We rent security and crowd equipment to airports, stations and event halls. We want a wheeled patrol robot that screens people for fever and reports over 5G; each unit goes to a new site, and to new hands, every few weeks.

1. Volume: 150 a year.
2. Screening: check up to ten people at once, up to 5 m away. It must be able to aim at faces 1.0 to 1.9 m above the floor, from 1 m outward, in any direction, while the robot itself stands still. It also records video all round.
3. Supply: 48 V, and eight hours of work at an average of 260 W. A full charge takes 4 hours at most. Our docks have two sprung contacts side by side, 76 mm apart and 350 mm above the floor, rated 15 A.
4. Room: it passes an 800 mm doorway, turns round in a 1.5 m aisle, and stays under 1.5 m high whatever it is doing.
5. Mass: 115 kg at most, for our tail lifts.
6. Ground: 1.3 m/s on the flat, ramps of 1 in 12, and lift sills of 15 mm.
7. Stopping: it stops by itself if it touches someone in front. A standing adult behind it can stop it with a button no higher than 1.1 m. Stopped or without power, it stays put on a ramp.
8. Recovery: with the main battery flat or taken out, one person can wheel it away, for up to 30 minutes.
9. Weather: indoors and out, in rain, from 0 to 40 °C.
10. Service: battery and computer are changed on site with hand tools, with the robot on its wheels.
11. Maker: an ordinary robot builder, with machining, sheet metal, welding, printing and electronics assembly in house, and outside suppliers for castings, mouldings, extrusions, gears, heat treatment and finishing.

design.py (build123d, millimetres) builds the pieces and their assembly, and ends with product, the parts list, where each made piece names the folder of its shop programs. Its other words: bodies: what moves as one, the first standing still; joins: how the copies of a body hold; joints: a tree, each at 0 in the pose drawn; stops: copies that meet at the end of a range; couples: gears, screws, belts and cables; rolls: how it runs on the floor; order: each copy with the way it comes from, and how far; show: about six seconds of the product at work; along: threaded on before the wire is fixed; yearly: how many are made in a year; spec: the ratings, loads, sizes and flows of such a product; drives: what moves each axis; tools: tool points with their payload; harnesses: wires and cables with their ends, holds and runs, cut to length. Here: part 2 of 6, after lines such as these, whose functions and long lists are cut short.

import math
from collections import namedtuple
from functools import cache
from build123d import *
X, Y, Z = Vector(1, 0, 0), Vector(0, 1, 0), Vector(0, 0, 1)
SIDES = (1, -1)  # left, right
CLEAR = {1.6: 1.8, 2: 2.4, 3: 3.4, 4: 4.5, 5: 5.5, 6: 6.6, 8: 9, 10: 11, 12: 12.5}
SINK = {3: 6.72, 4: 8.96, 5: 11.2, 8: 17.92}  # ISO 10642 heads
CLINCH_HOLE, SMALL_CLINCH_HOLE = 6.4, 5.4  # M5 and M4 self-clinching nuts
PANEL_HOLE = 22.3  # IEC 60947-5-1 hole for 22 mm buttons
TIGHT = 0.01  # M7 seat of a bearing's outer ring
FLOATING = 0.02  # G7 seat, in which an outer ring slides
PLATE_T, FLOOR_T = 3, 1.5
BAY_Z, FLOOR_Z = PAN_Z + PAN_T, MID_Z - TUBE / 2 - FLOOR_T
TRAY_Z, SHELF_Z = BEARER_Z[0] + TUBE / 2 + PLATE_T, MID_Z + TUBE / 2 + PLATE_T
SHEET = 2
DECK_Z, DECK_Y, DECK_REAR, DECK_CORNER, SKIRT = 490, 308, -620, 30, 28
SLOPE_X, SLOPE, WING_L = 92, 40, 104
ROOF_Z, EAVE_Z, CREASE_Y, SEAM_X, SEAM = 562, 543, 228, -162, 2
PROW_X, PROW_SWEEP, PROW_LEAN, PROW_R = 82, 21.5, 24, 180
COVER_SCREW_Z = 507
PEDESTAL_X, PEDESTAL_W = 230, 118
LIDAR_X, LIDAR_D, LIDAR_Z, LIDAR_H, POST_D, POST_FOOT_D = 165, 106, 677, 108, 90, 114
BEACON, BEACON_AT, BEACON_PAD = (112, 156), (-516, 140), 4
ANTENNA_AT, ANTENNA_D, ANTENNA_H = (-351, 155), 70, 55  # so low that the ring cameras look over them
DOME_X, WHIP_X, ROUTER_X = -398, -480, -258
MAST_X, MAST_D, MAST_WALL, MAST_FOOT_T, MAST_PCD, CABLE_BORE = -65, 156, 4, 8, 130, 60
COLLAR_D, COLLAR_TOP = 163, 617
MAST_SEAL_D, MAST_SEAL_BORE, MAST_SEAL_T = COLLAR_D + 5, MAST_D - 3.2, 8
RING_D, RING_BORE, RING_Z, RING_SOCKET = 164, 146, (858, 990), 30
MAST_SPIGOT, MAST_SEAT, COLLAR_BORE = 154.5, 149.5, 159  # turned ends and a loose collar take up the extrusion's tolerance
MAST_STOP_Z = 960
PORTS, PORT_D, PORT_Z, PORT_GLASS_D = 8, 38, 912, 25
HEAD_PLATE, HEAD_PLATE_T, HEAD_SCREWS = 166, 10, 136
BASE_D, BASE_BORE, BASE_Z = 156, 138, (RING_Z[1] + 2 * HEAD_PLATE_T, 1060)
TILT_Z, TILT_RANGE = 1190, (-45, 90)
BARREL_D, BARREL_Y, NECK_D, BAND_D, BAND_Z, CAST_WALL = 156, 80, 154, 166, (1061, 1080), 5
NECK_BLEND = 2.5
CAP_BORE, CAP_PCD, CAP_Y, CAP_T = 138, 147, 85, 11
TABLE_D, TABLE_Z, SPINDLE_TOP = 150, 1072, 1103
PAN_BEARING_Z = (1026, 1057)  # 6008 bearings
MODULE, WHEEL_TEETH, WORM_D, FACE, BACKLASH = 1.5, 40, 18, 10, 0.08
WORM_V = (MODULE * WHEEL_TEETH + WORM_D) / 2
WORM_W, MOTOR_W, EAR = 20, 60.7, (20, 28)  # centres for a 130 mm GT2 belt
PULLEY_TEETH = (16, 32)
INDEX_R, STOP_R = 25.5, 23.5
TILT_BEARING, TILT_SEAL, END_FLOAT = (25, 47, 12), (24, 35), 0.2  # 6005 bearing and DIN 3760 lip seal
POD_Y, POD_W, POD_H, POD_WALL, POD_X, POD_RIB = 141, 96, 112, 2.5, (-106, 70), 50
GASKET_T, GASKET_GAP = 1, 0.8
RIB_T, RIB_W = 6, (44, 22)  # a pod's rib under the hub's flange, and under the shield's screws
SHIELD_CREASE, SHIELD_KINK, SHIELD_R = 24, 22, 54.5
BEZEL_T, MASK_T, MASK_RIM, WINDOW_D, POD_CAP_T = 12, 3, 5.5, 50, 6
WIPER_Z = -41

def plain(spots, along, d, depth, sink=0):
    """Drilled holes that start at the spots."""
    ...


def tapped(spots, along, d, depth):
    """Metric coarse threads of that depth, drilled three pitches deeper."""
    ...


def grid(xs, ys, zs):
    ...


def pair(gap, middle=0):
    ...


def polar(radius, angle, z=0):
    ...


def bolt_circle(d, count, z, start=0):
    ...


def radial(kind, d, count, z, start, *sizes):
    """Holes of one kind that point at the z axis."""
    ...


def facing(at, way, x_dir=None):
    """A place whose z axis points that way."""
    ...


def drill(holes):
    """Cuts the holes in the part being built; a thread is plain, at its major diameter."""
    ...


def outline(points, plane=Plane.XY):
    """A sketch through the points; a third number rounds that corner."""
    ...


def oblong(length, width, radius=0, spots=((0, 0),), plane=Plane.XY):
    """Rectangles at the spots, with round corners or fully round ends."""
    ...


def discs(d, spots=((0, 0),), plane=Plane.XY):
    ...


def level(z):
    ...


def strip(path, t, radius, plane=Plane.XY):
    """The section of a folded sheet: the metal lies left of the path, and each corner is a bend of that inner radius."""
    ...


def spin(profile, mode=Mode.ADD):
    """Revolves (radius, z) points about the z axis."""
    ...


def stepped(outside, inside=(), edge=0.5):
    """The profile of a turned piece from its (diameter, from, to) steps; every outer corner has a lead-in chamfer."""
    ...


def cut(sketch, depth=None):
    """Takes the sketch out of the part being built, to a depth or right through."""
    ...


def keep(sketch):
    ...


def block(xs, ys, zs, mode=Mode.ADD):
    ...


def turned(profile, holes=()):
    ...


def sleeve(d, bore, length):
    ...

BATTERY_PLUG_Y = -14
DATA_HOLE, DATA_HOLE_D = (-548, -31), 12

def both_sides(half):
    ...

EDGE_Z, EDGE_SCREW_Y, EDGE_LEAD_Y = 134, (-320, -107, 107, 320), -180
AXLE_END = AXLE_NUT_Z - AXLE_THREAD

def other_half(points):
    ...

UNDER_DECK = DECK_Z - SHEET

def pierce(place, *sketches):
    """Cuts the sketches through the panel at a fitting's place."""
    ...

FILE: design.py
# ---------------------------------------------------------------- lidar pedestal and post
PEDESTAL_H = (PEDESTAL_X - SHEET - SLOPE_X) * math.tan(math.radians(SLOPE))
POST_SCREWS = bolt_circle(103, 4, 0)
POST_WALL, POST_FOOT_T, POST_CAP_T, POST_CAP_H, POST_CAP_BORE, POST_CAP_SKIRT = 3, 4, 9, 12, 6.8, 21
POST_L = LIDAR_Z - POST_CAP_T - DECK_Z - POST_FOOT_T
POST_SPIGOT = POST_D - 2 * POST_WALL - 0.6
POST_FOOT_PROFILE = stepped([(POST_FOOT_D, 0, POST_FOOT_T), (POST_SPIGOT, POST_FOOT_T, 10)], [(74, 0, 10)])
POST_FOOT_HOLES = plain(POST_SCREWS, Z, CLEAR[5], POST_FOOT_T + 1)
POST_CAP_PROFILE = stepped([(POST_SPIGOT, -POST_CAP_SKIRT, -POST_CAP_T), (LIDAR_D + 2, -POST_CAP_T, 0)], [(70, -POST_CAP_SKIRT, -POST_CAP_H), (POST_CAP_BORE, -POST_CAP_H, 0)])  # 1/4-20 tripod screw
POST_CAP_THREADS, POST_TOP_HOLES = radial(tapped, POST_SPIGOT, 4, -POST_CAP_T - 6, 45, 3, 8), radial(plain, POST_D, 4, POST_L - 6, 45, CLEAR[3], 5)
LIDAR_DOWELS = grid([0], pair(70), [0])
POST_CAP_HOLES = plain(LIDAR_DOWELS, -Z, 4, POST_CAP_H + 1)
LIDAR_LEAD_HOLE = plain([(-POST_D / 2, 0, POST_L - 38)], X, 20, 8)
LIDAR_POST_HOLES = LIDAR_LEAD_HOLE + POST_TOP_HOLES


def make_pedestal():
    """Top and front of the lidar's pedestal, about the middle of the post."""
    back, front = SLOPE_X + 2.5 - LIDAR_X, PEDESTAL_X - LIDAR_X
    with BuildPart() as pedestal:
        extrude(strip([(front, -PEDESTAL_H), (front, 0), (back, 0)], SHEET, SHEET, Plane.XZ), PEDESTAL_W / 2, both=True)
        cut(discs(CABLE_BORE))
        cut(discs(CLINCH_HOLE, POST_SCREWS))
    return pedestal.part


def make_pedestal_cheek():
    back, front = SLOPE_X + SHEET / math.tan(math.radians(SLOPE)) - LIDAR_X, PEDESTAL_X - SHEET - LIDAR_X
    with BuildPart() as cheek:
        extrude(outline([(back, -SHEET), (front, -PEDESTAL_H), (front, -SHEET, SHEET)], Plane.XZ), SHEET / 2, both=True)
    return cheek.part


def make_post_foot():
    return turned(POST_FOOT_PROFILE, POST_FOOT_HOLES)


def make_lidar_post():
    return turned(stepped([(POST_D, 0, POST_L)], [(POST_D - 2 * POST_WALL, 0, POST_L)], 0), LIDAR_POST_HOLES)


def make_post_cap():
    return turned(POST_CAP_PROFILE, POST_CAP_HOLES + POST_CAP_THREADS)


# ---------------------------------------------------------------- top covers
COVER_FOOT = DECK_Z + 1
RIB_X = (SEAM_X - 6, -445)
COLLAR_H = COLLAR_TOP - ROOF_Z
COLLAR_PROFILE = [(COLLAR_BORE / 2, 0), (COLLAR_D / 2 - 1, 0), (COLLAR_D / 2, 1), (COLLAR_D / 2, COLLAR_H), (COLLAR_BORE / 2, COLLAR_H)]
ROOF = [(DECK_Y, COVER_FOOT), (DECK_Y, EAVE_Z), (CREASE_Y, ROOF_Z), (-CREASE_Y, ROOF_Z), (-DECK_Y, EAVE_Z), (-DECK_Y, COVER_FOOT)]
ROOF_FALL = (ROOF_Z - EAVE_Z) / (DECK_Y - CREASE_Y)
PROW_PLANE = Plane((PROW_X, 0, DECK_Z), X.rotate(Axis.Y, -PROW_LEAN), Z.rotate(Axis.Y, -PROW_LEAN))
BEACON_SCREWS, ROUTER_SCREWS = grid([0], pair(110), [0]), grid(pair(82), pair(70), [0])
ANTENNA_PLACES = [Pos(ANTENNA_AT[0], s * ANTENNA_AT[1], ROOF_Z) for s in SIDES]
BEACON_PLACES = [Pos(BEACON_AT[0], s * BEACON_AT[1], ROOF_Z) for s in SIDES]


def prow_x(y, z):
    """Where the flat cheeks of the prow lie."""
    lean = math.radians(PROW_LEAN)
    return PROW_X - abs(y) * math.tan(math.radians(PROW_SWEEP)) / math.cos(lean) - (z - DECK_Z) * math.tan(lean)


def prow_screw(side):
    normal = PROW_PLANE.from_local_coords(polar(1, side * PROW_SWEEP)) - PROW_PLANE.origin
    return facing((prow_x(82, DECK_Z + 14), side * 82, DECK_Z + 14), normal, Z.cross(normal))


PROW_SCREW_AT = [prow_screw(s) for s in SIDES]
COVER_SCREW_AT = [facing((x, s * DECK_Y, COVER_SCREW_Z), Y * s, X * -s) for x in pair(30, SEAM_X) for s in SIDES] + [facing((DECK_REAR, s * 235, COVER_SCREW_Z), -X, -Y) for s in SIDES]


def under_roof(half):
    eave = ROOF_Z - SHEET - (half - CREASE_Y) * ROOF_FALL - 0.1
    side = [(half, COVER_FOOT), (half, eave), (CREASE_Y - 0.5, ROOF_Z - SHEET)]
    return outline(side + [(-y, z) for y, z in side[::-1]], Plane.YZ)


def sheet_behind(faces, t):
    """Adds a sheet whose outside is these faces, with its edges cut square."""
    add(Solid.thicken(Shell(faces), -t))


def make_prow():
    """The leaning V at the front of the top cover, rolled round in the middle."""
    half = DECK_Y + 30
    back = -half * math.tan(math.radians(PROW_SWEEP))
    with BuildPart() as form:
        extrude(outline([(back, -half), (0, 0, PROW_R), (back, half)], PROW_PLANE), 200, both=True)
        keep(under_roof(DECK_Y - 2 * SHEET - 0.2))
    with BuildPart() as prow:
        sheet_behind([f for f in form.faces() if f.normal_at().X > 0.5], SHEET)
        for place in PROW_SCREW_AT:
            pierce(place, discs(CLEAR[5]))
    return prow.part


def make_front_cover():
    top, edge = ROOF_Z - SHEET, DECK_Y - 2 * SHEET
    eave = top - (edge - CREASE_Y) * ROOF_FALL
    brow = lambda y, z: (prow_x(y, z), y)
    with BuildPart() as cover:
        extrude(strip(ROOF, SHEET, SHEET, Plane.YZ.offset(SEAM_X + SEAM / 2)), PROW_X - SEAM_X)
        cut(outline([(100, -edge), brow(-edge, eave), brow(-CREASE_Y, top), (*brow(0, top), round(PROW_R * math.cos(math.radians(PROW_SWEEP)))), brow(CREASE_Y, top), brow(edge, eave), (100, edge)]))
        cheek = [(prow_x(edge, DECK_Z), DECK_Z), (prow_x(edge, eave), eave - 3), (prow_x(edge, eave), ROOF_Z), (100, ROOF_Z), (100, DECK_Z)]
        for s in SIDES:
            cut(outline(cheek, Plane.XZ.offset(s * edge)), s * 10)
        cut(discs(COLLAR_BORE, [(MAST_X, 0)]))
        for place in COVER_SCREW_AT[:2]:
            pierce(place, discs(CLEAR[5]))
    return cover.part


def make_rear_cover():
    with BuildPart() as cover:
        extrude(strip(ROOF, SHEET, SHEET, Plane.YZ.offset(DECK_REAR)), SEAM_X - SEAM / 2 - DECK_REAR)
        for s in SIDES:
            facet = Plane((DECK_REAR, s * DECK_Y, EAVE_Z), X, (0, s * ROOF_FALL, 1))
            extrude(outline([(0, -s * DECK_CORNER), (DECK_CORNER - 4, -s * 4), (DECK_CORNER - 4, s * 30), (0, s * 30)], facet), 70, both=True, mode=Mode.SUBTRACT)
        for place in COVER_SCREW_AT[2:4]:
            pierce(place, discs(CLEAR[5]))
        for antenna, beacon in zip(ANTENNA_PLACES, BEACON_PLACES):
            pierce(antenna, discs(16.3))  # M16 stud
            pierce(beacon, discs(CLEAR[4], BEACON_SCREWS), discs(18))
        pierce(Pos(0, 0, ROOF_Z), discs(16.3, [(DOME_X, 0), (WHIP_X, 0)]))
        pierce(Pos(ROUTER_X, 0, ROOF_Z), discs(CLEAR[4], ROUTER_SCREWS))
    return cover.part


def make_roof_rib():
    """Bridges the service opening under the rear cover, and stands on the deck over the top rails."""
    with BuildPart() as rib:
        extrude(outline(both_sides([(CREASE_Y - 1, ROOF_Z - SHEET), (255, DECK_Z + 10), (255, DECK_Z), (213, DECK_Z), (213, ROOF_Z - 32, 15)]), Plane.YZ), PLATE_T / 2, both=True)
    return rib.part


def make_cover_back():
    corner = DECK_CORNER - 6
    half = [(DECK_REAR, DECK_Y - DECK_CORNER, 2 * SHEET), (DECK_REAR + corner, DECK_Y - DECK_CORNER + corner)]
    with BuildPart() as form:
        extrude(outline(half + [(x, -y, *r) for x, y, *r in half[::-1]]), ROOF_Z)
        keep(under_roof(DECK_Y))
    with BuildPart() as back:
        sheet_behind([f for f in form.faces() if f.normal_at().X < -0.5], SHEET)
        for place in COVER_SCREW_AT[4:]:
            pierce(place, discs(CLEAR[5]))
    return back.part


def cover_angle(place):
    """An angle welded to the deck behind a cover screw, about the screw's seat."""
    lean = math.asin(Plane(place).z_dir.Z)
    drop = (place.position.Z - DECK_Z - SHEET * math.sin(lean)) / math.cos(lean)
    with BuildPart() as angle:
        extrude(strip([(10, -SHEET), (-drop, -SHEET), (22 * math.sin(lean) - drop, -SHEET - 22 * math.cos(lean))], SHEET, SHEET, Plane.YZ), 11, both=True)
        cut(discs(CLINCH_HOLE), -3 * SHEET)
    return angle.part


def make_cover_bracket():
    return cover_angle(COVER_SCREW_AT[0])


def make_prow_bracket():
    return cover_angle(PROW_SCREW_AT[0])


def make_antenna_doubler():
    return sleeve(100, 16.3, PLATE_T)


def make_collar():
    """Welded to the front cover from inside, so that its chamfer shows as a seam."""
    return turned(COLLAR_PROFILE)


def make_mast_seal():
    return sleeve(MAST_SEAL_D, MAST_SEAL_BORE, MAST_SEAL_T)


# ---------------------------------------------------------------- mast and camera ring
MAST_BORE, MAST_Z = MAST_D - 2 * MAST_WALL, UNDER_DECK + MAST_FOOT_T
MAST_L, RING_H = RING_Z[0] + RING_SOCKET - MAST_Z, RING_Z[1] - RING_Z[0]
RING_SCREW_Z, RING_PCD = 880, (RING_D + RING_BORE) / 2
MAST_FOOT_PROFILE = stepped([(MAST_D, 0, MAST_FOOT_T), (MAST_SEAT - 0.3, MAST_FOOT_T, MAST_FOOT_T + 4)], [(CABLE_BORE, 0, MAST_FOOT_T + 4)], 1)
MAST_FOOT_HOLES = plain(bolt_circle(MAST_PCD, 6, MAST_FOOT_T + 4, 30), -Z, CLEAR[6], MAST_FOOT_T + 5)
MAST_PROFILE = stepped([(MAST_D, 0, MAST_L - RING_SOCKET - 1), (MAST_SPIGOT, MAST_L - RING_SOCKET - 1, MAST_L)], [(MAST_SEAT, 0, 6), (MAST_BORE, 6, MAST_L)], 0.4)
MAST_HOLES = radial(tapped, MAST_SPIGOT, 4, RING_SCREW_Z - MAST_Z, 0, 4, 6)
RING_PROFILE = stepped([(RING_D, 0, RING_H)], [(MAST_SPIGOT + 0.3, 0, RING_SOCKET), (RING_BORE, RING_SOCKET, RING_H)])
RING_SIDE_HOLES = radial(plain, RING_D, 4, RING_SCREW_Z - RING_Z[0], 0, CLEAR[4], 6, SINK[4])
RING_TOP_HOLES = tapped(bolt_circle(RING_PCD, 4, RING_H, 22.5), -Z, 4, 12)
RING_PORTS = radial(plain, RING_D, PORTS, PORT_Z - RING_Z[0], 0, PORT_D, 14)
STOP_SEAT_D, STOP_SEAT_R = 29, RING_D / 2 - 1.5
RING_STOP_HOLE = plain([(-STOP_SEAT_R, 0, MAST_STOP_Z - RING_Z[0])], X, PANEL_HOLE, 10)
HEAD_BOLTS = grid(pair(HEAD_SCREWS), pair(HEAD_SCREWS), [HEAD_PLATE_T])
RING_PLATE_SINKS = plain(bolt_circle(RING_PCD, 4, HEAD_PLATE_T, 22.5), -Z, CLEAR[4], HEAD_PLATE_T + 1, SINK[4])
CARRIER_SCREWS = bolt_circle(124, 4, 0)
RING_PLATE_HOLES = RING_PLATE_SINKS + tapped(HEAD_BOLTS, -Z, 8, HEAD_PLATE_T + 3) + tapped([p + Z * HEAD_PLATE_T for p in CARRIER_SCREWS], -Z, 4, HEAD_PLATE_T + 2)
PORT_BEZEL_PROFILE = stepped([(PORT_D - 0.1, -8, 0)], [(PORT_GLASS_D - 4, -8, -3), (PORT_GLASS_D + 0.1, -3, 0)])
CARRIER_FLATS, CAMERA_SCREWS = 76, grid(pair(34), pair(34), [0])[::3]  # 38 mm camera boards
RING_CAMERA_AT = [facing(polar(CARRIER_FLATS / 2 + 7, a, PORT_Z - RING_Z[1]), polar(1, a), polar(1, a + 90)) for a in range(45, 360, 90)]


def make_mast_foot():
    return turned(MAST_FOOT_PROFILE, MAST_FOOT_HOLES)


def make_mast_tube():
    return turned(MAST_PROFILE, MAST_HOLES)


def make_ring_housing():
    with BuildPart() as housing:
        spin(RING_PROFILE)
        cut(discs(STOP_SEAT_D, [(0, MAST_STOP_Z - RING_Z[0])], Plane.YZ.offset(-STOP_SEAT_R)), -5)
        drill(RING_SIDE_HOLES + RING_TOP_HOLES + RING_PORTS + RING_STOP_HOLE)
    return housing.part


def make_port_bezel():
    return turned(PORT_BEZEL_PROFILE)


def make_ring_plate():
    with BuildPart() as plate:
        extrude(oblong(HEAD_PLATE, HEAD_PLATE, 6), HEAD_PLATE_T)
        cut(discs(CABLE_BORE + 10))
        drill(RING_PLATE_HOLES)
    return plate.part


def make_camera_carrier():
    """A printed tower that hangs from the ring plate, with a camera on each face."""
    with BuildPart() as carrier:
        extrude(discs(RING_BORE - 8), -4)
        extrude(Rot(0, 0, 45) * oblong(CARRIER_FLATS, CARRIER_FLATS, 8), PORT_Z - RING_Z[1] - 90)
        cut(Rot(0, 0, 45) * oblong(CARRIER_FLATS - 6, CARRIER_FLATS - 6, 5))
        cut(discs(CLEAR[4], CARRIER_SCREWS))
        for place in RING_CAMERA_AT:
            extrude(place * discs(6, CAMERA_SCREWS), -8)
            cut(place * discs(1.7, CAMERA_SCREWS), -8)
            cut(place * oblong(24, 20, 3), -11)
    return carrier.part


# ---------------------------------------------------------------- pan axis
BASE_H, BASE_PCD = BASE_Z[1] - BASE_Z[0], (BASE_D + BASE_BORE) / 2
SPINDLE_D, SPINDLE_BORE, SPINDLE_PILOT, SPINDLE_PCD, SPINDLE_H = 40, 26, 36, 58, SPINDLE_TOP - BASE_Z[0]
WHEEL_SEAT, NUT_Z = TABLE_Z - BASE_Z[0], TABLE_Z + WORM_W + FACE / 2 - BASE_Z[0]
NUT_THREAD, NUT_D, NUT_H = 39, 47, 5.5  # M39 x 1
FOOT_BASE_SINKS = plain(bolt_circle(BASE_PCD, 4, 0, 67.5), Z, CLEAR[4], HEAD_PLATE_T + 1, SINK[4])
FOOT_SPINDLE_SINKS = plain(bolt_circle(SPINDLE_PCD, 4, 0, 45), Z, CLEAR[5], HEAD_PLATE_T + 1, SINK[5])
HEAD_FOOT_HOLES = FOOT_BASE_SINKS + FOOT_SPINDLE_SINKS + plain([(x, y, 0) for x, y, _ in HEAD_BOLTS], Z, CLEAR[8], HEAD_PLATE_T + 1)
PAN_BASE_PROFILE = stepped([(BASE_D, 0, BASE_H)], [(BASE_BORE, 0, BASE_H - 7), (140, BASE_H - 7, BASE_H)])  # seat of a 120 x 140 x 7 lip seal
PAN_BASE_HOLES = tapped([h.at for h in FOOT_BASE_SINKS], Z, 4, 12)
SHOULDER = PAN_BEARING_Z[0] - BASE_Z[0]
SPINDLE_PROFILE = stepped([(SPINDLE_PILOT - 0.05, -4, 0), (70, 0, 7), (46, 7, SHOULDER), (SPINDLE_D, SHOULDER, WHEEL_SEAT - 1), (SPINDLE_D - 0.07, WHEEL_SEAT, NUT_Z - 2), (NUT_THREAD, NUT_Z - 2, SPINDLE_H)], [(SPINDLE_BORE, -4, SPINDLE_H)])
THREAD_RELIEF = (NUT_THREAD - 1.5, NUT_Z - 3, NUT_Z - 1)
PAN_NUT_PROFILE, PAN_NUT_HOLES = stepped([(NUT_D, 0, NUT_H)], [(NUT_THREAD, 0, NUT_H)], 0.3), radial(plain, NUT_D, 4, NUT_H / 2, 45, 3, 2)  # for a hook spanner
PAN_SPACER_L = PAN_BEARING_Z[1] - PAN_BEARING_Z[0] - 15 - 0.04  # shorter than the turntable's shoulder, so that the nut preloads the bearings
PAN_SPACER_PROFILE = stepped([(46, 0, PAN_SPACER_L)], [(SPINDLE_D + 0.2, 0, PAN_SPACER_L)])
KEY, KEY_L, KEY_SUNK, KEY_ROOM = 4, 16, 2.5, 1.8  # DIN 6885 A, small for the hollow shafts
PAN_KEY_Z = WHEEL_SEAT + 11
SLIP_RING_SCREWS = bolt_circle(32, 3, 0, 0)
SPINDLE_HOLES = tapped([h.at for h in FOOT_SPINDLE_SINKS], Z, 5, 9) + tapped([p + Z * SPINDLE_H for p in SLIP_RING_SCREWS], -Z, 3, 7)
PAN_HUB_D, PAN_GRUB_W = 52, 5.8
SPINDLE_FLAT = (SPINDLE_D / 2 - 1, TABLE_Z + PAN_GRUB_W - BASE_Z[0])
FLAT_W = 8
# A worm drive stands on a flat face: x along the worm, y toward it, z along the wheel's axis.
BLOCK_SCREWS, BLOCK_DOWELS = (grid(pair(67), pair(gap, WORM_V), [0]) for gap in (25, 10))
SWITCH_SCREWS = grid([-39], pair(19), [0])
DRIVE_HOLES = tapped(BLOCK_SCREWS, -Z, 4, 7) + tapped(SWITCH_SCREWS, -Z, 3, 6)
DRIVE_DOWEL_HOLES = plain(BLOCK_DOWELS, -Z, 3, 6)
BOARD_FOOT_SCREWS = grid(pair(36), [-56], [0])
UNDER_TABLE, BOSS_END = BAND_Z[0] - TABLE_Z, PAN_BEARING_Z[0] - TABLE_Z
TURNTABLE_PROFILE = stepped([(78, BOSS_END, -20), (120, -20, UNDER_TABLE), (TABLE_D - 0.1, UNDER_TABLE, 0)], [(68 - TIGHT, BOSS_END, BOSS_END + 15), (62, BOSS_END + 15, -15), (68 - TIGHT, -15, 0)])
TURNTABLE_HOLES = DRIVE_HOLES + tapped(BOARD_FOOT_SCREWS, -Z, 4, 7) + radial(tapped, TABLE_D - 0.1, 3, UNDER_TABLE / 2, 90, 4, 10)


def make_head_foot():
    with BuildPart() as foot:
        extrude(oblong(HEAD_PLATE, HEAD_PLATE, 6), HEAD_PLATE_T)
        cut(discs(SPINDLE_PILOT))
        drill(HEAD_FOOT_HOLES)
    return foot.part


def make_pan_base():
    return turned(PAN_BASE_PROFILE, PAN_BASE_HOLES)


def cut_key_seat(d, z):
    """A key's seat on the -x side of a shaft along z."""
    cut(oblong(KEY, KEY_L, KEY, [(0, z)], Plane.YZ.offset(KEY_SUNK - d / 2)), -KEY)


def cut_keyway(d):
    """A keyway through a hub, on its +x side."""
    cut(oblong(d / 2 + KEY_ROOM, KEY, spots=[(d / 4 + KEY_ROOM / 2, 0)]))


def key_place(d, z):
    return facing((KEY_SUNK - d / 2, 0, z), -X, Z)


def make_key():
    with BuildPart() as key:
        extrude(oblong(KEY_L, KEY, KEY), KEY)
    return key.part


def make_pan_spindle():
    root, low, high = THREAD_RELIEF
    with BuildPart() as spindle:
        spin(SPINDLE_PROFILE)
        spin([(root / 2, low), (SPINDLE_D, low), (SPINDLE_D, high), (root / 2, high)], Mode.SUBTRACT)
        block((SPINDLE_FLAT[0], SPINDLE_D), pair(30), pair(FLAT_W, SPINDLE_FLAT[1]), Mode.SUBTRACT)
        cut_key_seat(SPINDLE_D, PAN_KEY_Z)
        drill(SPINDLE_HOLES)
    return spindle.part


def make_pan_spacer():
    return turned(PAN_SPACER_PROFILE)


def make_pan_nut():
    return turned(PAN_NUT_PROFILE, PAN_NUT_HOLES)


def make_turntable():
    return turned(TURNTABLE_PROFILE, TURNTABLE_HOLES + DRIVE_DOWEL_HOLES)


# ---------------------------------------------------------------- centre housing, about the crossing of the two axes
BAND_LOW, BAND_HIGH, TABLE_SEAT = BAND_Z[0] - TILT_Z, BAND_Z[1] - TILT_Z, TABLE_Z - TILT_Z
CAP_SCREWS = bolt_circle(CAP_PCD, 6, 0)
HOUSING_END_HOLES = [h for s in SIDES for h in tapped([(p.X, s * BARREL_Y, p.Y) for p in CAP_SCREWS], Y * -s, 3, 8)]
HOUSING_BAND_HOLES = radial(plain, BAND_D, 3, (BAND_LOW + TABLE_SEAT) / 2, 180, CLEAR[4], 9, SINK[4])


def housing_outside(stock=0):
    with BuildPart() as tee:
        spin([(0, BAND_LOW - stock), (BAND_D / 2, BAND_LOW - stock), (BAND_D / 2, BAND_HIGH, 3), (NECK_D / 2, BAND_HIGH + 6, 4), (NECK_D / 2, 0), (0, 0)])
        extrude(discs(BARREL_D, plane=Plane.XZ.rotated((0, -90, 0))), BARREL_Y + stock, both=True)
        fillet(tee.edges().filter_by(GeomType.BSPLINE), NECK_BLEND)
    return tee.part


def housing_room(past):
    """The cored room, which runs out past all three mouths."""
    inner, rim, end = BARREL_D / 2 - CAST_WALL, CAP_BORE / 2 - 2, BARREL_Y + past
    half = [(0, end), (rim, end), (rim, BARREL_Y - 12), (inner, BARREL_Y - 22)]
    with BuildPart() as room:
        revolve(outline([(y, r) for r, y in half] + [(-y, r) for r, y in half[::-1]], Plane.YZ), Axis.Y)
        spin([(0, BAND_LOW - past), (inner - 1, BAND_LOW - past), (inner - 1, -92), (inner - 4, -82), (inner - 4, -74), (inner - 1, -40), (inner - 1, 0), (0, 0)])
    return room.part


def make_centre_housing():
    with BuildPart() as housing:
        add(housing_outside())
        add(housing_room(5), mode=Mode.SUBTRACT)
        cut(discs(CAP_BORE, plane=Plane.XZ))
        cut(discs(TABLE_D, plane=level(TABLE_SEAT)), -20)
        drill(HOUSING_END_HOLES + HOUSING_BAND_HOLES)
    return housing.part


# ---------------------------------------------------------------- tilt axis
CAP_FLANGE, TILT_BEARING_W = CAP_Y - BARREL_Y - CAP_T, 7 - CAP_T
CAP_BOSS = TILT_BEARING_W + TILT_BEARING[2]
CAP_SINKS = plain([p - Z * CAP_T for p in CAP_SCREWS], Z, CLEAR[3], 6, SINK[3])
STOP_SWEEP = TILT_RANGE[1] - TILT_RANGE[0] + 6
SHAFT_D, SHAFT_BORE, SHAFT_END, TILT_HUB_END, POD_HUB_L = 20, 13, 114.5, 36, 19
RING_LEAD_L, RING_LEAD_ANGLE = 1.5, 20  # ISO 3601-2 lead-in for an O-ring, on the shaft's ends and in the hubs' mouths
RING_LEAD = RING_LEAD_L * math.tan(math.radians(RING_LEAD_ANGLE))
TILT_GRUB_W, POD_GRUB = 30.5, 13
DRIVE_Y = CAP_Y - CAP_T
SHAFT_MIDDLE, SEAT_D, TRACK_D = 30, TILT_BEARING[0], TILT_SEAL[0]
SHAFT_SHOULDER, SEAT_END, TRACK_END = CAP_BOSS - DRIVE_Y + END_FLOAT, DRIVE_Y - TILT_BEARING_W, CAP_Y + 2
# Each end steps down from bearing seat to seal track to hub seat, with lead-ins of 20 degrees: neither ring nor lip touches what it passes.
SHAFT_STEPS = [(SEAT_D / 2, SEAT_END), (TRACK_D / 2, SEAT_END + 1.4), (TRACK_D / 2, TRACK_END - 1.4), (TRACK_D / 2 - 0.5, TRACK_END), (SHAFT_D / 2, TRACK_END), (SHAFT_D / 2, SHAFT_END - RING_LEAD_L),
               (SHAFT_D / 2 - RING_LEAD, SHAFT_END), (SHAFT_BORE / 2 + 0.5, SHAFT_END), (SHAFT_BORE / 2, SHAFT_END - 0.5)]
SHAFT_WAIST = stepped([(SEAT_D, -SEAT_END, SHAFT_SHOULDER), (SHAFT_MIDDLE, SHAFT_SHOULDER, DRIVE_Y - TILT_HUB_END), (SEAT_D, DRIVE_Y - TILT_HUB_END, SEAT_END)])[1:-3]
TILT_SHAFT_PROFILE = other_half(SHAFT_STEPS) + SHAFT_WAIST + SHAFT_STEPS
SHAFT_FLATS = [(SEAT_D, DRIVE_Y - TILT_GRUB_W), *[(SHAFT_D, s * (POD_Y - POD_RIB + POD_GRUB)) for s in SIDES]]
SHAFT_KEYS = [(SEAT_D, DRIVE_Y - 24), *[(SHAFT_D, s * (POD_Y - POD_RIB + 9)) for s in SIDES]]
CLIP_D, CLIP_T, CLIP_Y = 19, 1.2, POD_Y - POD_RIB + POD_HUB_L  # DIN 471, 20 mm
CLIP_GROOVES = [(CLIP_D, *sorted((s * CLIP_Y, s * (CLIP_Y + CLIP_T + 0.1)))) for s in SIDES]
CLIP_RAMP_H = 0.2  # the edge of a groove's unloaded flank slopes, so that the O-ring rides over it
CLIP_RAMP = (CLIP_RAMP_H / math.tan(math.radians(RING_LEAD_ANGLE)), CLIP_RAMP_H)
SHAFT_WINDOW, WIRE_PLUG_T = (44, 12), 4
HUB_SCREWS = grid(pair(42), pair(11), [-5])
HUB_BOSS_D, HUB_HOLE_D = 30, 30.2
FLANGE_RING, FLANGE_GLAND = (HUB_BOSS_D, 2), (35.4, 1.55)  # ISO 3601 O-ring and its recess in the pod: squeezed 22 %, filled 75 %
SHAFT_RING, SHAFT_GLAND = (SHAFT_D, 2.5), (24.1, 3.3)  # the O-ring in the hub's mouth, which shuts off bore and keyway: squeezed 18 %, filled 73 %
GLAND_FLOOR = TRACK_END + SHAFT_GLAND[1] - POD_Y + POD_RIB
GLAND_MOUTH = [(SHAFT_GLAND[0] / 2, RING_LEAD_L - 5), (SHAFT_GLAND[0] / 2 + RING_LEAD, -5)]

POD_HUB_PROFILE = stepped([(56, -5, 0), (HUB_BOSS_D, 0, POD_HUB_L)], [(SHAFT_GLAND[0], -5, GLAND_FLOOR), (SHAFT_D + 0.04, GLAND_FLOOR, POD_HUB_L)])[:-2] + GLAND_MOUTH
STOP_PIN_ANGLE = 270 - sum(TILT_RANGE) / 2
POD_HUB_SINKS = plain(HUB_SCREWS, Z, CLEAR[4], 6, SINK[4])
POD_HUB_PIN = plain([polar(STOP_R, STOP_PIN_ANGLE, -5)], Z, 4, 6)
POD_HUB_GRUB = tapped([(-HUB_BOSS_D / 2, 0, POD_GRUB)], X, 5, 8)


def cap_profile(face, fit):
    """Flange, spigot and boss, with the seats of lip seal and bearing."""
    return stepped([(BARREL_D, -CAP_T, CAP_FLANGE), (CAP_BORE - 0.06, CAP_FLANGE, face), (55, face, CAP_BOSS)], [(TILT_SEAL[1], -CAP_T, TILT_BEARING_W), (TILT_BEARING[1] + fit, TILT_BEARING_W, CAP_BOSS)])


DRIVE_CAP_PROFILE, STOP_CAP_PROFILE = cap_profile(0, -TIGHT), cap_profile(-3, FLOATING)


def make_drive_cap():
    return turned(DRIVE_CAP_PROFILE, CAP_SINKS + DRIVE_HOLES + DRIVE_DOWEL_HOLES)


def stop_groove():
    with BuildSketch(level(-CAP_T)) as groove:
        with BuildLine(mode=Mode.PRIVATE):
            path = CenterArc((0, 0), STOP_R, -90 - STOP_SWEEP / 2, STOP_SWEEP)
        SlotArc(path, 4.4)
    return groove.sketch


def make_stop_cap():
    """The stop pin's groove ends three degrees past the tilt travel."""
    with BuildPart() as cap:
        spin(STOP_CAP_PROFILE)
        cut(stop_groove(), 3)
        drill(CAP_SINKS)
    return cap.part


def make_tilt_shaft():
    """Hollow, with a window where the pod wires enter. Keys drive the three hubs, set screws take up their play, and circlips keep the pods on."""
    with BuildPart() as shaft:
        spin(TILT_SHAFT_PROFILE)
        for d, z in SHAFT_FLATS:
            block((d / 2 - 1, d), pair(20), pair(FLAT_W, z), Mode.SUBTRACT)
        for d, z in SHAFT_KEYS:
            cut_key_seat(d, z)
        for d, *span in CLIP_GROOVES:
            spin(stepped([(SHAFT_D + 2, *span)], [(d, *span)], 0), Mode.SUBTRACT)
        for s in SIDES:
            spin([(SHAFT_D / 2 - CLIP_RAMP_H, s * CLIP_Y), (SHAFT_D / 2, s * (CLIP_Y - CLIP_RAMP[0])), (SHAFT_D, s * CLIP_Y)], Mode.SUBTRACT)
        cut(oblong(SHAFT_WINDOW[1], SHAFT_WINDOW[0], 6, plane=Plane.XZ), 20)
    return shaft.part


def make_wire_plug():
    """Rubber: fills the shaft's window and grips the pod wires."""
    with BuildPart() as plug:
        extrude(oblong(SHAFT_WINDOW[0] + 0.3, SHAFT_WINDOW[1] + 0.3, 7), WIRE_PLUG_T)
        cut(discs(4.6))
    return plug.part


def make_pod_hub():
    with BuildPart() as hub:
        spin(POD_HUB_PROFILE)
        cut_keyway(SHAFT_D)
        drill(POD_HUB_SINKS + POD_HUB_PIN + POD_HUB_GRUB)
    return hub.part


# ---------------------------------------------------------------- the worm drive that pan and tilt share
LEAD, LEAD_ANGLE = math.pi * MODULE, math.degrees(math.atan(MODULE / WORM_D))
TEETH_W, TIP_D = (WORM_W - FACE / 2, WORM_W + FACE / 2), MODULE * (WHEEL_TEETH + 2)
BLANK_D, THROAT_R, THROAT_W, TILT_HUB_D = TIP_D + 0.8, WORM_V - TIP_D / 2, 7.5, 37
PAN_WHEEL_PROFILE = stepped([(47, 0, 1), (PAN_HUB_D, 1, TEETH_W[0]), (BLANK_D, *TEETH_W)], [(SPINDLE_D, 0, TEETH_W[1])], 0.3)
TILT_WHEEL_PROFILE = stepped([(31, CAP_BOSS, CAP_BOSS + 1), (TILT_HUB_D, CAP_BOSS + 1, TEETH_W[0]), (BLANK_D, *TEETH_W), (TILT_HUB_D, TEETH_W[1], TILT_HUB_END)], [(SEAT_D + 0.04, CAP_BOSS, TILT_HUB_END)], 0.3)
PAN_WHEEL_NECK = (47, TEETH_W[0] - 4.5, TEETH_W[0])  # room for the home switch
INDEX_HOLE = plain([(-INDEX_R, 0, TEETH_W[1])], -Z, 2, FACE + 1)
PAN_WHEEL_GRUB, TILT_WHEEL_GRUB = tapped([(-PAN_HUB_D / 2, 0, PAN_GRUB_W)], X, 5, 9), tapped([(-TILT_HUB_D / 2, 0, TILT_GRUB_W)], X, 5, 9)
WORM_L, WORM_ROOT, WORM_TIP, JOURNAL = 26, WORM_D - 2.5 * MODULE, WORM_D + 2 * MODULE, 6
PULLEY_X, PULLEY_L, PULLEY_GRUB = 29, 16, 12.5
WORM_END = [(WORM_TIP / 2, WORM_L / 2 - 4), (WORM_TIP / 2 - 4, WORM_L / 2)]  # chamfered to below the root, so that the thread runs out blunt
WORM_STEPS = stepped([(JOURNAL, -EAR[0] - 6, -EAR[0]), (9, -EAR[0], -WORM_L / 2), (WORM_TIP, -WORM_L / 2, WORM_L / 2), (9, WORM_L / 2, EAR[0]), (JOURNAL, EAR[0], PULLEY_X + PULLEY_L)], edge=0.4)
WORM_PROFILE = WORM_STEPS[:6] + other_half(WORM_END) + WORM_END + WORM_STEPS[10:]
WORM_GAP = LEAD / 2 - 2.5 * MODULE * math.tan(math.radians(20))
FOOT_T, FOOT_END, FOOT_W, BLOCK_W, BLOCK_H, WORM_SEAT = 7, 39, 34, 28, 33, 19 - TIGHT
MOTOR_SCREWS = [(y, z) for y in pair(31, WORM_V) for z in pair(31, MOTOR_W)]  # NEMA 17
FOOT_SLOTS, MESH_SLIDE = ((CLEAR[4], BLOCK_SCREWS[:2]), (3.04, BLOCK_DOWELS[:2])), 1  # each block slides on its dowels toward the wheel, to set the mesh and take up wear
MOTOR_SLIDE, MOTOR_PILOT = 3, 23  # the motor slides in slots to tension the belt


def throat_rise(z):
    """How far the worm's pitch cylinder falls away from the wheel at a height; the ends of the teeth follow it no further, and so let the grease in."""
    return math.hypot(WORM_D / 2, min(abs(z - WORM_W), THROAT_W / 2)) - WORM_D / 2


def tooth_ring(z):
    """The involute outline of the worm wheel at a height: its flanks close in round the worm, and it turns with the helix."""
    pitch, pressure, rise = MODULE * WHEEL_TEETH / 2, math.radians(20), throat_rise(z)
    base, root, tip = pitch * math.cos(pressure), pitch - 1.25 * MODULE, BLANK_D / 2 + 0.1
    involute = lambda angle: math.tan(angle) - angle
    half = lambda r: math.degrees((LEAD / 2 - BACKLASH + 2 * rise * math.tan(pressure)) / (2 * pitch) + involute(pressure) - involute(math.acos(min(base / r, 1))))
    twist = math.degrees(MODULE / 2 * math.atan(2 * (z - WORM_W) / WORM_D) / pitch)
    radii, step = (root, (root + tip) / 2, tip), 360 / WHEEL_TEETH
    edges = []
    for k in range(WHEEL_TEETH):
        rising, falling = ([polar(r, twist + k * step + s * half(r), z) for r in radii] for s in (-1, 1))
        edges += [Edge.make_three_point_arc(*rising), Edge.make_line(rising[2], falling[2]), Edge.make_three_point_arc(*falling[::-1]), Edge.make_line(falling[0], rising[0].rotate(Axis.Z, step))]
    return Face(Wire(edges))


@cache
def tooth_gaps():
    with BuildPart() as gaps:
        spin(stepped([(TIP_D + 4, *TEETH_W)], [(TIP_D - 10, *TEETH_W)], 0))
        loft([tooth_ring(WORM_W + k * THROAT_W / 2) for k in (-1, 0, 1)], mode=Mode.SUBTRACT)
        for s in SIDES:
            loft([tooth_ring(WORM_W + s * width / 2) for width in (THROAT_W, FACE + 1)], mode=Mode.SUBTRACT)
    return gaps.part


def worm_wheel(profile, grub, bore, necks=()):
    """Throated, so that the worm bears on a line 7.5 long: 190 MPa at 3 Nm, 270 at the 6 Nm peak, and 475 at rest under a hand's 19 Nm."""
    with BuildPart() as wheel:
        spin(profile)
        with Locations((0, 0, WORM_W)):
            Torus(WORM_V, THROAT_R, mode=Mode.SUBTRACT)
        for d, *span in necks:
            spin(stepped([(TIP_D, *span)], [(d, *span)], 0), Mode.SUBTRACT)
        cut_keyway(bore)
        drill(INDEX_HOLE + grub)
        add(tooth_gaps(), mode=Mode.SUBTRACT)
    return wheel.part


def make_pan_wheel():
    return worm_wheel(PAN_WHEEL_PROFILE, PAN_WHEEL_GRUB, SPINDLE_D, [PAN_WHEEL_NECK])


def make_tilt_wheel():
    return worm_wheel(TILT_WHEEL_PROFILE, TILT_WHEEL_GRUB, SEAT_D)


def make_worm():
    """One start, right-handed; its lead angle is under five degrees, so it holds without a brake."""
    root, over = WORM_ROOT / 2, WORM_TIP / 2 + 0.3
    wide = WORM_GAP / 2 + (over - root) * math.tan(math.radians(20))
    gap = outline([(root, -WORM_GAP / 2), (over, -wide), (over, wide), (root, WORM_GAP / 2)], Plane.XZ)
    turn = Solid.sweep(gap.face(), Wire([Edge.make_helix(LEAD, LEAD, WORM_D / 2)]), is_frenet=True)
    with BuildPart() as worm:
        revolve(outline(WORM_PROFILE, Plane.YZ), Axis.Z)
        for k in range(-3, 3):
            add(Pos(0, 0, k * LEAD) * turn, mode=Mode.SUBTRACT)
        block((JOURNAL / 2 - 0.5, JOURNAL), pair(10), pair(FLAT_W, PULLEY_X + PULLEY_GRUB), Mode.SUBTRACT)
    return worm.part


def bearing_ear(shape):
    """An upright with a slotted foot, and the seat of a 626 bearing."""
    inner, shape = Plane.YZ.offset(EAR[0]), [(FOOT_W / 2, 0), (FOOT_W / 2, FOOT_T + 1), (BLOCK_W / 2, FOOT_T + 5, 8), *shape]
    extrude(outline([(WORM_V + y, *rest) for y, *rest in shape] + [(WORM_V - y, *rest) for y, *rest in shape[::-1]], inner), EAR[1] - EAR[0])
    block((EAR[1], FOOT_END), pair(FOOT_W, WORM_V), (0, FOOT_T))
    cut(discs(WORM_SEAT, [(WORM_V, WORM_W)], inner), 6)
    cut(discs(15, [(WORM_V, WORM_W)], inner))
    for d, spots in FOOT_SLOTS:
        cut(oblong(d, d + MESH_SLIDE, d, spots), FOOT_T)


def make_worm_block():
    with BuildPart() as ear:
        bearing_ear([(BLOCK_W / 2, BLOCK_H, 6)])
    return ear.part


def make_motor_block():
    with BuildPart() as ear:
        bearing_ear([(BLOCK_W / 2, BLOCK_H, 8), (21, BLOCK_H + 7, 4), (21, MOTOR_W + 21, 4)])
        for d, spots in ((MOTOR_PILOT, [(WORM_V, MOTOR_W)]), (CLEAR[3], MOTOR_SCREWS)):
            cut(oblong(d, d + MOTOR_SLIDE, d, spots, Plane.YZ))
    return ear.part


def pulley_radius(teeth):
    return teeth / math.pi - 0.25  # GT2


def make_pulley(teeth, bore, flanged):
    d = 2 * pulley_radius(teeth)
    rim = [(d + 4, 0, 1), (d, 1, 8), (d + 4, 8, 9)] if flanged else [(d, 0, 9)]
    with BuildPart() as pulley:
        spin(stepped([*rim, (13, 9, PULLEY_L)], [(bore, 0, PULLEY_L)], 0))
        cut(discs(3, [(0, PULLEY_GRUB)], Plane.YZ), 8)
    return pulley.part


def belt_outline(grow):
    small, large = (pulley_radius(teeth) + grow for teeth in PULLEY_TEETH)
    top = Vector(0, MOTOR_W - WORM_W)
    lean = math.degrees(math.asin((large - small) / top.Y))
    with BuildSketch() as sketch:
        with BuildLine():
            low = ThreePointArc(polar(large, 180 - lean), polar(large, -90), polar(large, lean))
            high = ThreePointArc(top + polar(small, lean), top + polar(small, 90), top + polar(small, 180 - lean))
            Line(low @ 1, high @ 0)
            Line(high @ 1, low @ 0)
        make_face()
    return sketch.sketch


def make_belt():
    with BuildPart() as belt:
        extrude(belt_outline(0.8), 6)
        cut(belt_outline(0))
    return belt.part


def make_stepper_rotor():
    with BuildPart() as rotor:
        spin(stepped([(5, -32, -27), (22, -27, -7), (5, -7, 25)], edge=0))
        block((2, 3), pair(6), (10, 25), Mode.SUBTRACT)
    return rotor.part


HEAD_BOARD, BOARD_T, BOARD_INSET = (84, 72), 1.6, 4
HEAD_BOARD_AT = facing((0, -42, 84), Y, -X)
ROTOR_W = SPINDLE_TOP - TABLE_Z + 7
ROTOR_FLATS, ROTOR_PLAY = 7.2, 0.4  # the slip ring's rotor floats in the fork that turns it


def board_holes(size):
    return grid(pair(size[0] - 2 * BOARD_INSET), pair(size[1] - 2 * BOARD_INSET), [0])


def bare_board(size):
    with BuildPart() as board:
        extrude(oblong(*size), BOARD_T)
        cut(discs(3.2, board_holes(size)))
    return board.part


def make_head_board():
    return bare_board(HEAD_BOARD)


def make_board_carrier():
    """Printed: holds the head board, and its fork turns the slip ring's rotor."""
    with BuildPart() as carrier:
        half = [(26, 0), (26, 30), (42, 46), (42, 121, 4)]
        extrude(outline(half + [(-x, *rest) for x, *rest in half[::-1]], Plane.XZ.offset(46)), 4)
        cut(oblong(54, 46, 8, [(0, 84)], Plane.XZ))
        extrude(oblong(52, 16, 3, [(0, -54)]), 4)
        extrude(outline([(-50, 4), (-61, 4), (-50, 55)], Plane.YZ), 2, both=True)
        extrude(outline([(-14, -46), (14, -46), (8, 8, 5), (-8, 8, 5)], level(ROTOR_W)), 4)
        cut(oblong(ROTOR_FLATS + ROTOR_PLAY, 20, spots=[(0, 5.2)]))
        cut(discs(CLEAR[4], BOARD_FOOT_SCREWS))
        extrude(HEAD_BOARD_AT * discs(7, board_holes(HEAD_BOARD)), -5)
        cut(HEAD_BOARD_AT * discs(2.3, board_holes(HEAD_BOARD)), -10)
    return carrier.part


# ---------------------------------------------------------------- pods, about the tilt axis at each pod's middle
POD_ARC = (POD_H - POD_W) / 2
POD_SCREWS = [(s * 27, t * (POD_ARC + 27)) for s in SIDES for t in SIDES]
SHIELD_SCREW_X, SHIELD_T = (-65, 10), 1.5
POD_END_HOLES = [h for x, way in zip(POD_X, (X, -X)) for h in tapped([(x, y, z) for y, z in POD_SCREWS], way, 3, 9)]
POD_SIDE_HOLES = tapped([(x, POD_RIB, z) for x, z, _ in HUB_SCREWS], -Y, 4, 9) + tapped(grid(SHIELD_SCREW_X, [-POD_RIB], [0]), Y, 3, 8) + tapped([(SHIELD_SCREW_X[0], POD_RIB, 0)], -Y, 3, 8)
BEZEL_FLOOR = BEZEL_T - MASK_T
SLED_SCREWS, CAMERA_TOP, CAMERA_SCREW_Z = grid(pair(20), [42], [BEZEL_FLOOR]), 28, (-25, -55)
BEZEL_SINKS = plain([(*p, BEZEL_FLOOR) for p in POD_SCREWS], -Z, CLEAR[3], BEZEL_T, SINK[3])
BEZEL_HOLES = BEZEL_SINKS + tapped(SLED_SCREWS, -Z, 3, BEZEL_T - 1)
WIPER_SINKS = plain(grid(pair(22), [WIPER_Z], [BEZEL_FLOOR]), -Z, CLEAR[3], BEZEL_T, SINK[3])
WIPER_HOLES = WIPER_SINKS + plain([(0, WIPER_Z, BEZEL_FLOOR)], -Z, 4.2, BEZEL_T)
POD_CAP_HOLES = plain([(*p, POD_CAP_T) for p in POD_SCREWS], -Z, CLEAR[3], POD_CAP_T + 1, SINK[3])
POD_CAP_EDGE = 3


def pod_oval(inset=0, z=0):
    return oblong(POD_W - 2 * inset, POD_H - 2 * inset, POD_W, plane=level(z))


def pod_section():
    """The extrusion: an oval with a mounting rib on each side and four screw bosses."""
    with BuildSketch() as section:
        add(pod_oval())
        add(pod_oval(POD_WALL), mode=Mode.SUBTRACT)
        for s, width in zip(SIDES, RIB_W):
            add(oblong(RIB_T, width, 1, [(s * (POD_RIB - RIB_T / 2), 0)]))
        for x, y in POD_SCREWS:
            out = Vector(math.copysign(1, x), math.copysign(1, y)).normalized()
            with Locations((x, y)):
                Circle(3.5)
            with Locations(Vector(x, y) + out * 4.25):
                Rectangle(8.5, 4, rotation=math.degrees(math.atan2(out.Y, out.X)))
    return section.sketch


def make_pod():
    with BuildPart() as pod:
        extrude(Plane.YZ.offset(POD_X[0]) * pod_section(), POD_X[1] - POD_X[0])
        seat = Plane.XZ.offset(-POD_RIB)
        cut(discs(HUB_HOLE_D, plane=seat), 2 * RIB_T)
        cut(discs(FLANGE_GLAND[0], plane=seat), FLANGE_GLAND[1])
        drill(POD_END_HOLES + POD_SIDE_HOLES)
    return pod.part


def make_pod_gasket():
    with BuildPart() as gasket:
        extrude(pod_oval(0.2), GASKET_T)
        cut(pod_oval(4))
        extrude(discs(13, POD_SCREWS), GASKET_T)
        cut(discs(CLEAR[3], POD_SCREWS))
    return gasket.part


def bezel(holes):
    with BuildPart() as front:
        extrude(pod_oval(), BEZEL_T)
        cut(pod_oval(MASK_RIM, BEZEL_FLOOR), MASK_T)
        cut(discs(WINDOW_D - 6))
        drill(holes)
    return front.part


def make_camera_bezel():
    return bezel(BEZEL_HOLES + WIPER_HOLES)


def make_thermal_bezel():
    return bezel(BEZEL_HOLES)


def mask(wiper):
    with BuildPart() as face:
        extrude(pod_oval(MASK_RIM + 0.2), MASK_T)
        cut(discs(WINDOW_D + 0.4))
        if wiper:
            cut(discs(5, [(0, WIPER_Z)]))
    return face.part


def make_camera_mask():
    return mask(wiper=True)


def make_thermal_mask():
    return mask(wiper=False)


def make_pod_cap():
    with BuildPart() as cap:
        extrude(pod_oval(), POD_CAP_T)
        chamfer(cap.edges().group_by(Axis.Z)[-1], POD_CAP_EDGE)
        drill(POD_CAP_HOLES)
    return cap.part


def make_sled():
    with BuildPart() as sled:
        extrude(strip([(48, 0), (CAMERA_TOP, 0), (CAMERA_TOP, -66)], SHEET, SHEET, Plane.YZ), 16, both=True)
        cut(discs(CLEAR[3], SLED_SCREWS))
        cut(discs(CLEAR[3], [(0, z) for z in CAMERA_SCREW_Z], Plane.XZ))
    return sled.part


@cache
def make_right_shield():
    """A sun shield with flat sides, a crease under its arched roof and a peak over the window, notched round the hub."""
    r, hem = POD_RIB + SHIELD_T, -38
    side, ridge = [(r, hem), (r, SHIELD_CREASE, 2 * SHIELD_T)], SHIELD_CREASE + r / math.tan(math.radians(SHIELD_KINK))
    with BuildPart() as form:
        extrude(outline([*side, (0, ridge, SHIELD_R), *both_sides(side)[2:]], Plane.YZ.offset(-130)), 260)
        keep(outline([(-116, hem), (50, hem), (72, 36, 40), (116, 64), (-116, 64)], Plane.XZ))
        cut(oblong(60, 120, 30, [(0, -30)], Plane.XZ), -60)
    skin = [f for f in form.faces() if abs(f.center().Y) > r - 0.01 or f.normal_at().Z > 0.01]
    with BuildPart() as shield:
        sheet_behind(skin, SHIELD_T)
        cut(discs(CLEAR[3], [(SHIELD_SCREW_X[0], 0)], Plane.XZ))
        cut(discs(CLEAR[3], [(SHIELD_SCREW_X[1], 0)], Plane.XZ), 60)
    return shield.part


def make_left_shield():
    with BuildPart() as shield:
        mirror(make_right_shield(), Plane.XZ)
    return shield.part


# ---------------------------------------------------------------- bought electrical units
# Each socket: the plug that it takes, the middle of its mouth, and the way the plug comes out.
SOCKETS = {
    "Battery": {"main": ("SB50", (0, BATTERY_PLUG_Y, 25), -X), "charge": ("XT60", (0, BATTERY_PLUG_Y, 70), -X), "data": ("M8 3", (0, DATA_HOLE[1], 98), -X)},
    "Main fuse": {"in": ("ring M5", (20, 0, 22), Y), "out": ("ring M5", (-20, 0, 22), Y)},
    "Breaker block": {"plus": ("ring M5", (-36, 16, 44), Y), "minus": ("ring M5", (36, 16, 44), Y), "return": ("ring M5", (36, -16, 44), -Y), "drives": ("ring M5", (-36, -16, 44), -Y), "aux": ("Micro-Fit 2x3", (0, 0, 44), Z)},
    "Contactor": {"a": ("ring M5", (0, 10, 58), Y), "b": ("ring M5", (0, -10, 58), -Y), "coil": ("Micro-Fit 2x1", (12, 0, 58), Z)},
    "Wheel driver": {"power": ("XT60", (42, 0, 34), Z), "motor": ("MR60", (18, 0, 34), Z), "feedback": ("Micro-Fit 2x4", (-4, 0, 34), Z), "enable": ("JST PH 4", (-20, 0, 34), Z),
                     "link": ("JST XH 3", (-34, 0, 34), Z), "bus": ("JST XH 3", (-48, 0, 34), Z)},
    "Motor stator": {"lead": ("lead", (0, 0, AXLE_END), -Z)},
    "Converter 24V": {"in": ("XT30", (18, 0, 32), Z), "out": ("XT30", (-18, 0, 32), Z)},
    "Fuse block": {"in": ("XT30", (20, 0, 30), Z), "out": ("Micro-Fit 2x2", (-20, 0, 30), Z)},
    "Standby battery": {"in": ("Micro-Fit 2x1", (20, 0, 50), Z), "out": ("JST XH 2", (-48, 0, 36), -X)},
    "Safety relay": {"supply": ("pluggable 3.81 2", (40, 0, 45), Z), "mast": ("pluggable 3.81 4", (24, -17, 45), Z), "stops": ("pluggable 3.81 10", (-24, -17, 45), Z),
                     "outputs": ("pluggable 3.81 14", (-18, 17, 45), Z), "link": ("pluggable 3.81 8", (4, 0, 45), Z), "pilot": ("pluggable 3.81 2", (24, 17, 45), Z)},
    "Computer": {"power": ("pluggable 5.08 2", (-105, 100, 178), -X), "lan": ("RJ45", (-105, 10, 170), -X), "can": ("pluggable 3.81 3", (-105, -75, 178), -X), "head": ("pluggable 3.81 2", (-105, -45, 178), -X),
                 "audio": ("USB-A", (105, -20, 40), X)},
    "Ethernet switch": {"power": ("pluggable 3.81 2", (-58, 20, 44), Z), **{f"p{k + 1}": ("RJ45", (22 * (k % 5) - 44, 40, 33 - 19 * (k // 5)), Y) for k in range(10)}},
    "Router": {"lan": ("RJ45", (0, -43, -15), -Y), **{f"a{k + 1}": ("SMA", (-50, 30 - 20 * k, -15), -X) for k in range(4)}},
    "Speaker": {"usb": ("USB-C", (-20, 27, -25), Y), "power": ("JST XH 2", (-120, 27, -25), Y)},
    "Sonar": {"plug": ("JST PH 4", (20, 0, -20), -Z)},
    "Nose sonar": {"plug": ("JST PH 4", (0, 22, -20), -Z)},
    "Head lamp": {"plug": ("JST XH 2", (0, 0, -24), -Z)},
    "Marker lamp": {"plug": ("JST PH 2", (0, 40, 0), -Z)},
    "Beacon base": {"plug": ("JST XH 2", (0, 0, -6), -Z)},
    "Fan": {"plug": ("JST PH 2", (36, 24, -27), -Z)},
    "Display": {"plug": ("JST PH 4", (0, 0, -20), -Z)},
    "Stop button": {"plug": ("Micro-Fit 2x2", (0, 0, -40), -Z)},
    "Reset button": {"plug": ("JST XH 2", (0, 0, -24), -Z)},
    "Release switch": {"plug": ("JST PH 2", (0, -7, -30), -Z), "brakes": ("Micro-Fit 2x4", (0, 3.5, -30), -Z)},
    "Mast stop button": {"lead": ("lead", (-11, 0, -19), -X)},
    "Disconnect": {"a": ("ring M6", (0, 11, -32), X), "b": ("ring M6", (0, -11, -32), X)},
    "Charge socket": {"plug": ("XT60", (0, -2, -24), -Z), "pilot": ("JST PH 2", (0, 7, -24), -Z)},
    "Charge contacts": {"plug": ("XT60", (0, 18, -10), -Z), "through": ("XT60", (0, 42, -10), -Z), "sense": ("JST PH 2", (0, 30, -10), -Z)},
    "Safety edge": {"lead": ("lead", (15, EDGE_LEAD_Y, 18), Z)},
    "5G antenna": {"plug": ("SMA", (0, 0, -12), -Z)},
    "Lidar": {"lead": ("lead", (-LIDAR_D / 2 - 12, 0, 2), -Z)},
    "Ring camera": {"plug": ("JST GH 8", (0, 0, -4), -Z)},
    "Slip ring": {"lead": ("lead", (0, 0, -42), -Z)},
    "Slip ring rotor": {"lead": ("lead", (0, 0, 13), Z)},
    "Stepper": {"coils": ("JST PH 4", (0, -21, -14), -Y), "encoder": ("JST GH 4", (0, -21, -38), -Y)},
    "Home switch": {"plug": ("JST GH 3", (-38, 0, 30), Z)},
    "Zoom camera": {"plug": ("JST GH 6", (0, 0, -96), -Z)},
    "Thermal core": {"plug": ("JST GH 6", (0, 0, -96), -Z)},
    "Wiper motor": {"plug": ("JST GH 4", (0, 0, -28), -Z)},
}
SOCKETS |= {"Converter 12V": SOCKETS["Converter 24V"], "Satellite antenna": SOCKETS["5G antenna"], "Whip antenna": SOCKETS["5G antenna"], "Left marker": SOCKETS["Marker lamp"], "Right marker": SOCKETS["Marker lamp"]}
MOUTHS = {"SB50": (36, 16.5), "XT60": (16, 8.6), "XT30": (10.6, 5.6), "MR60": (19.4, 8.4), "RJ45": (12, 9), "USB-A": (12.5, 5), "USB-C": (8.6, 3), "SMA": (4.6, 4.6), "M8 3": (8, 8)}
PLUG_FAMILIES = {"Micro-Fit": (3, 7.2), "JST XH": (2.5, 6), "JST PH": (2, 4.8), "JST GH": (1.25, 4.4), "pluggable 3.81": (3.81, 7.5), "pluggable 5.08": (5.08, 9)}
# Units with two M4 ears: the size of the case, and its places.
EARED = {
    "Wheel driver": ((112, 70, 34), [Pos(113, s * 136, BAY_Z) * Rot(0, 0, -90 * s) for s in SIDES]),
    "Main fuse": ((64, 24, 22), [Pos(-505, -146, SHELF_Z) * Rot(0, 0, 90)]),
    "Breaker block": ((96, 56, 44), [Pos(-455, -146, SHELF_Z) * Rot(0, 0, 90)]),
    "Contactor": ((40, 40, 58), [Pos(104, s * 33, BAY_Z) * Rot(0, 0, 90) for s in SIDES]),
    "Converter 24V": ((74, 66, 32), [Pos(-300, 165, SHELF_Z)]),
    "Converter 12V": ((74, 66, 32), [Pos(-300, 92, SHELF_Z)]),
    "Fuse block": ((64, 24, 30), [Pos(-368, 124, SHELF_Z) * Rot(0, 0, 90)]),
    "Standby battery": ((96, 26, 50), [Pos(-450, 97, SHELF_Z)]),
    "Safety relay": ((100, 52, 45), [Pos(-452, 138, SHELF_Z)]),
    "Ethernet switch": ((140, 80, 44), [Pos(-455, 0, SHELF_Z) * Rot(0, 0, -90)]),
}
EAR_T = 3
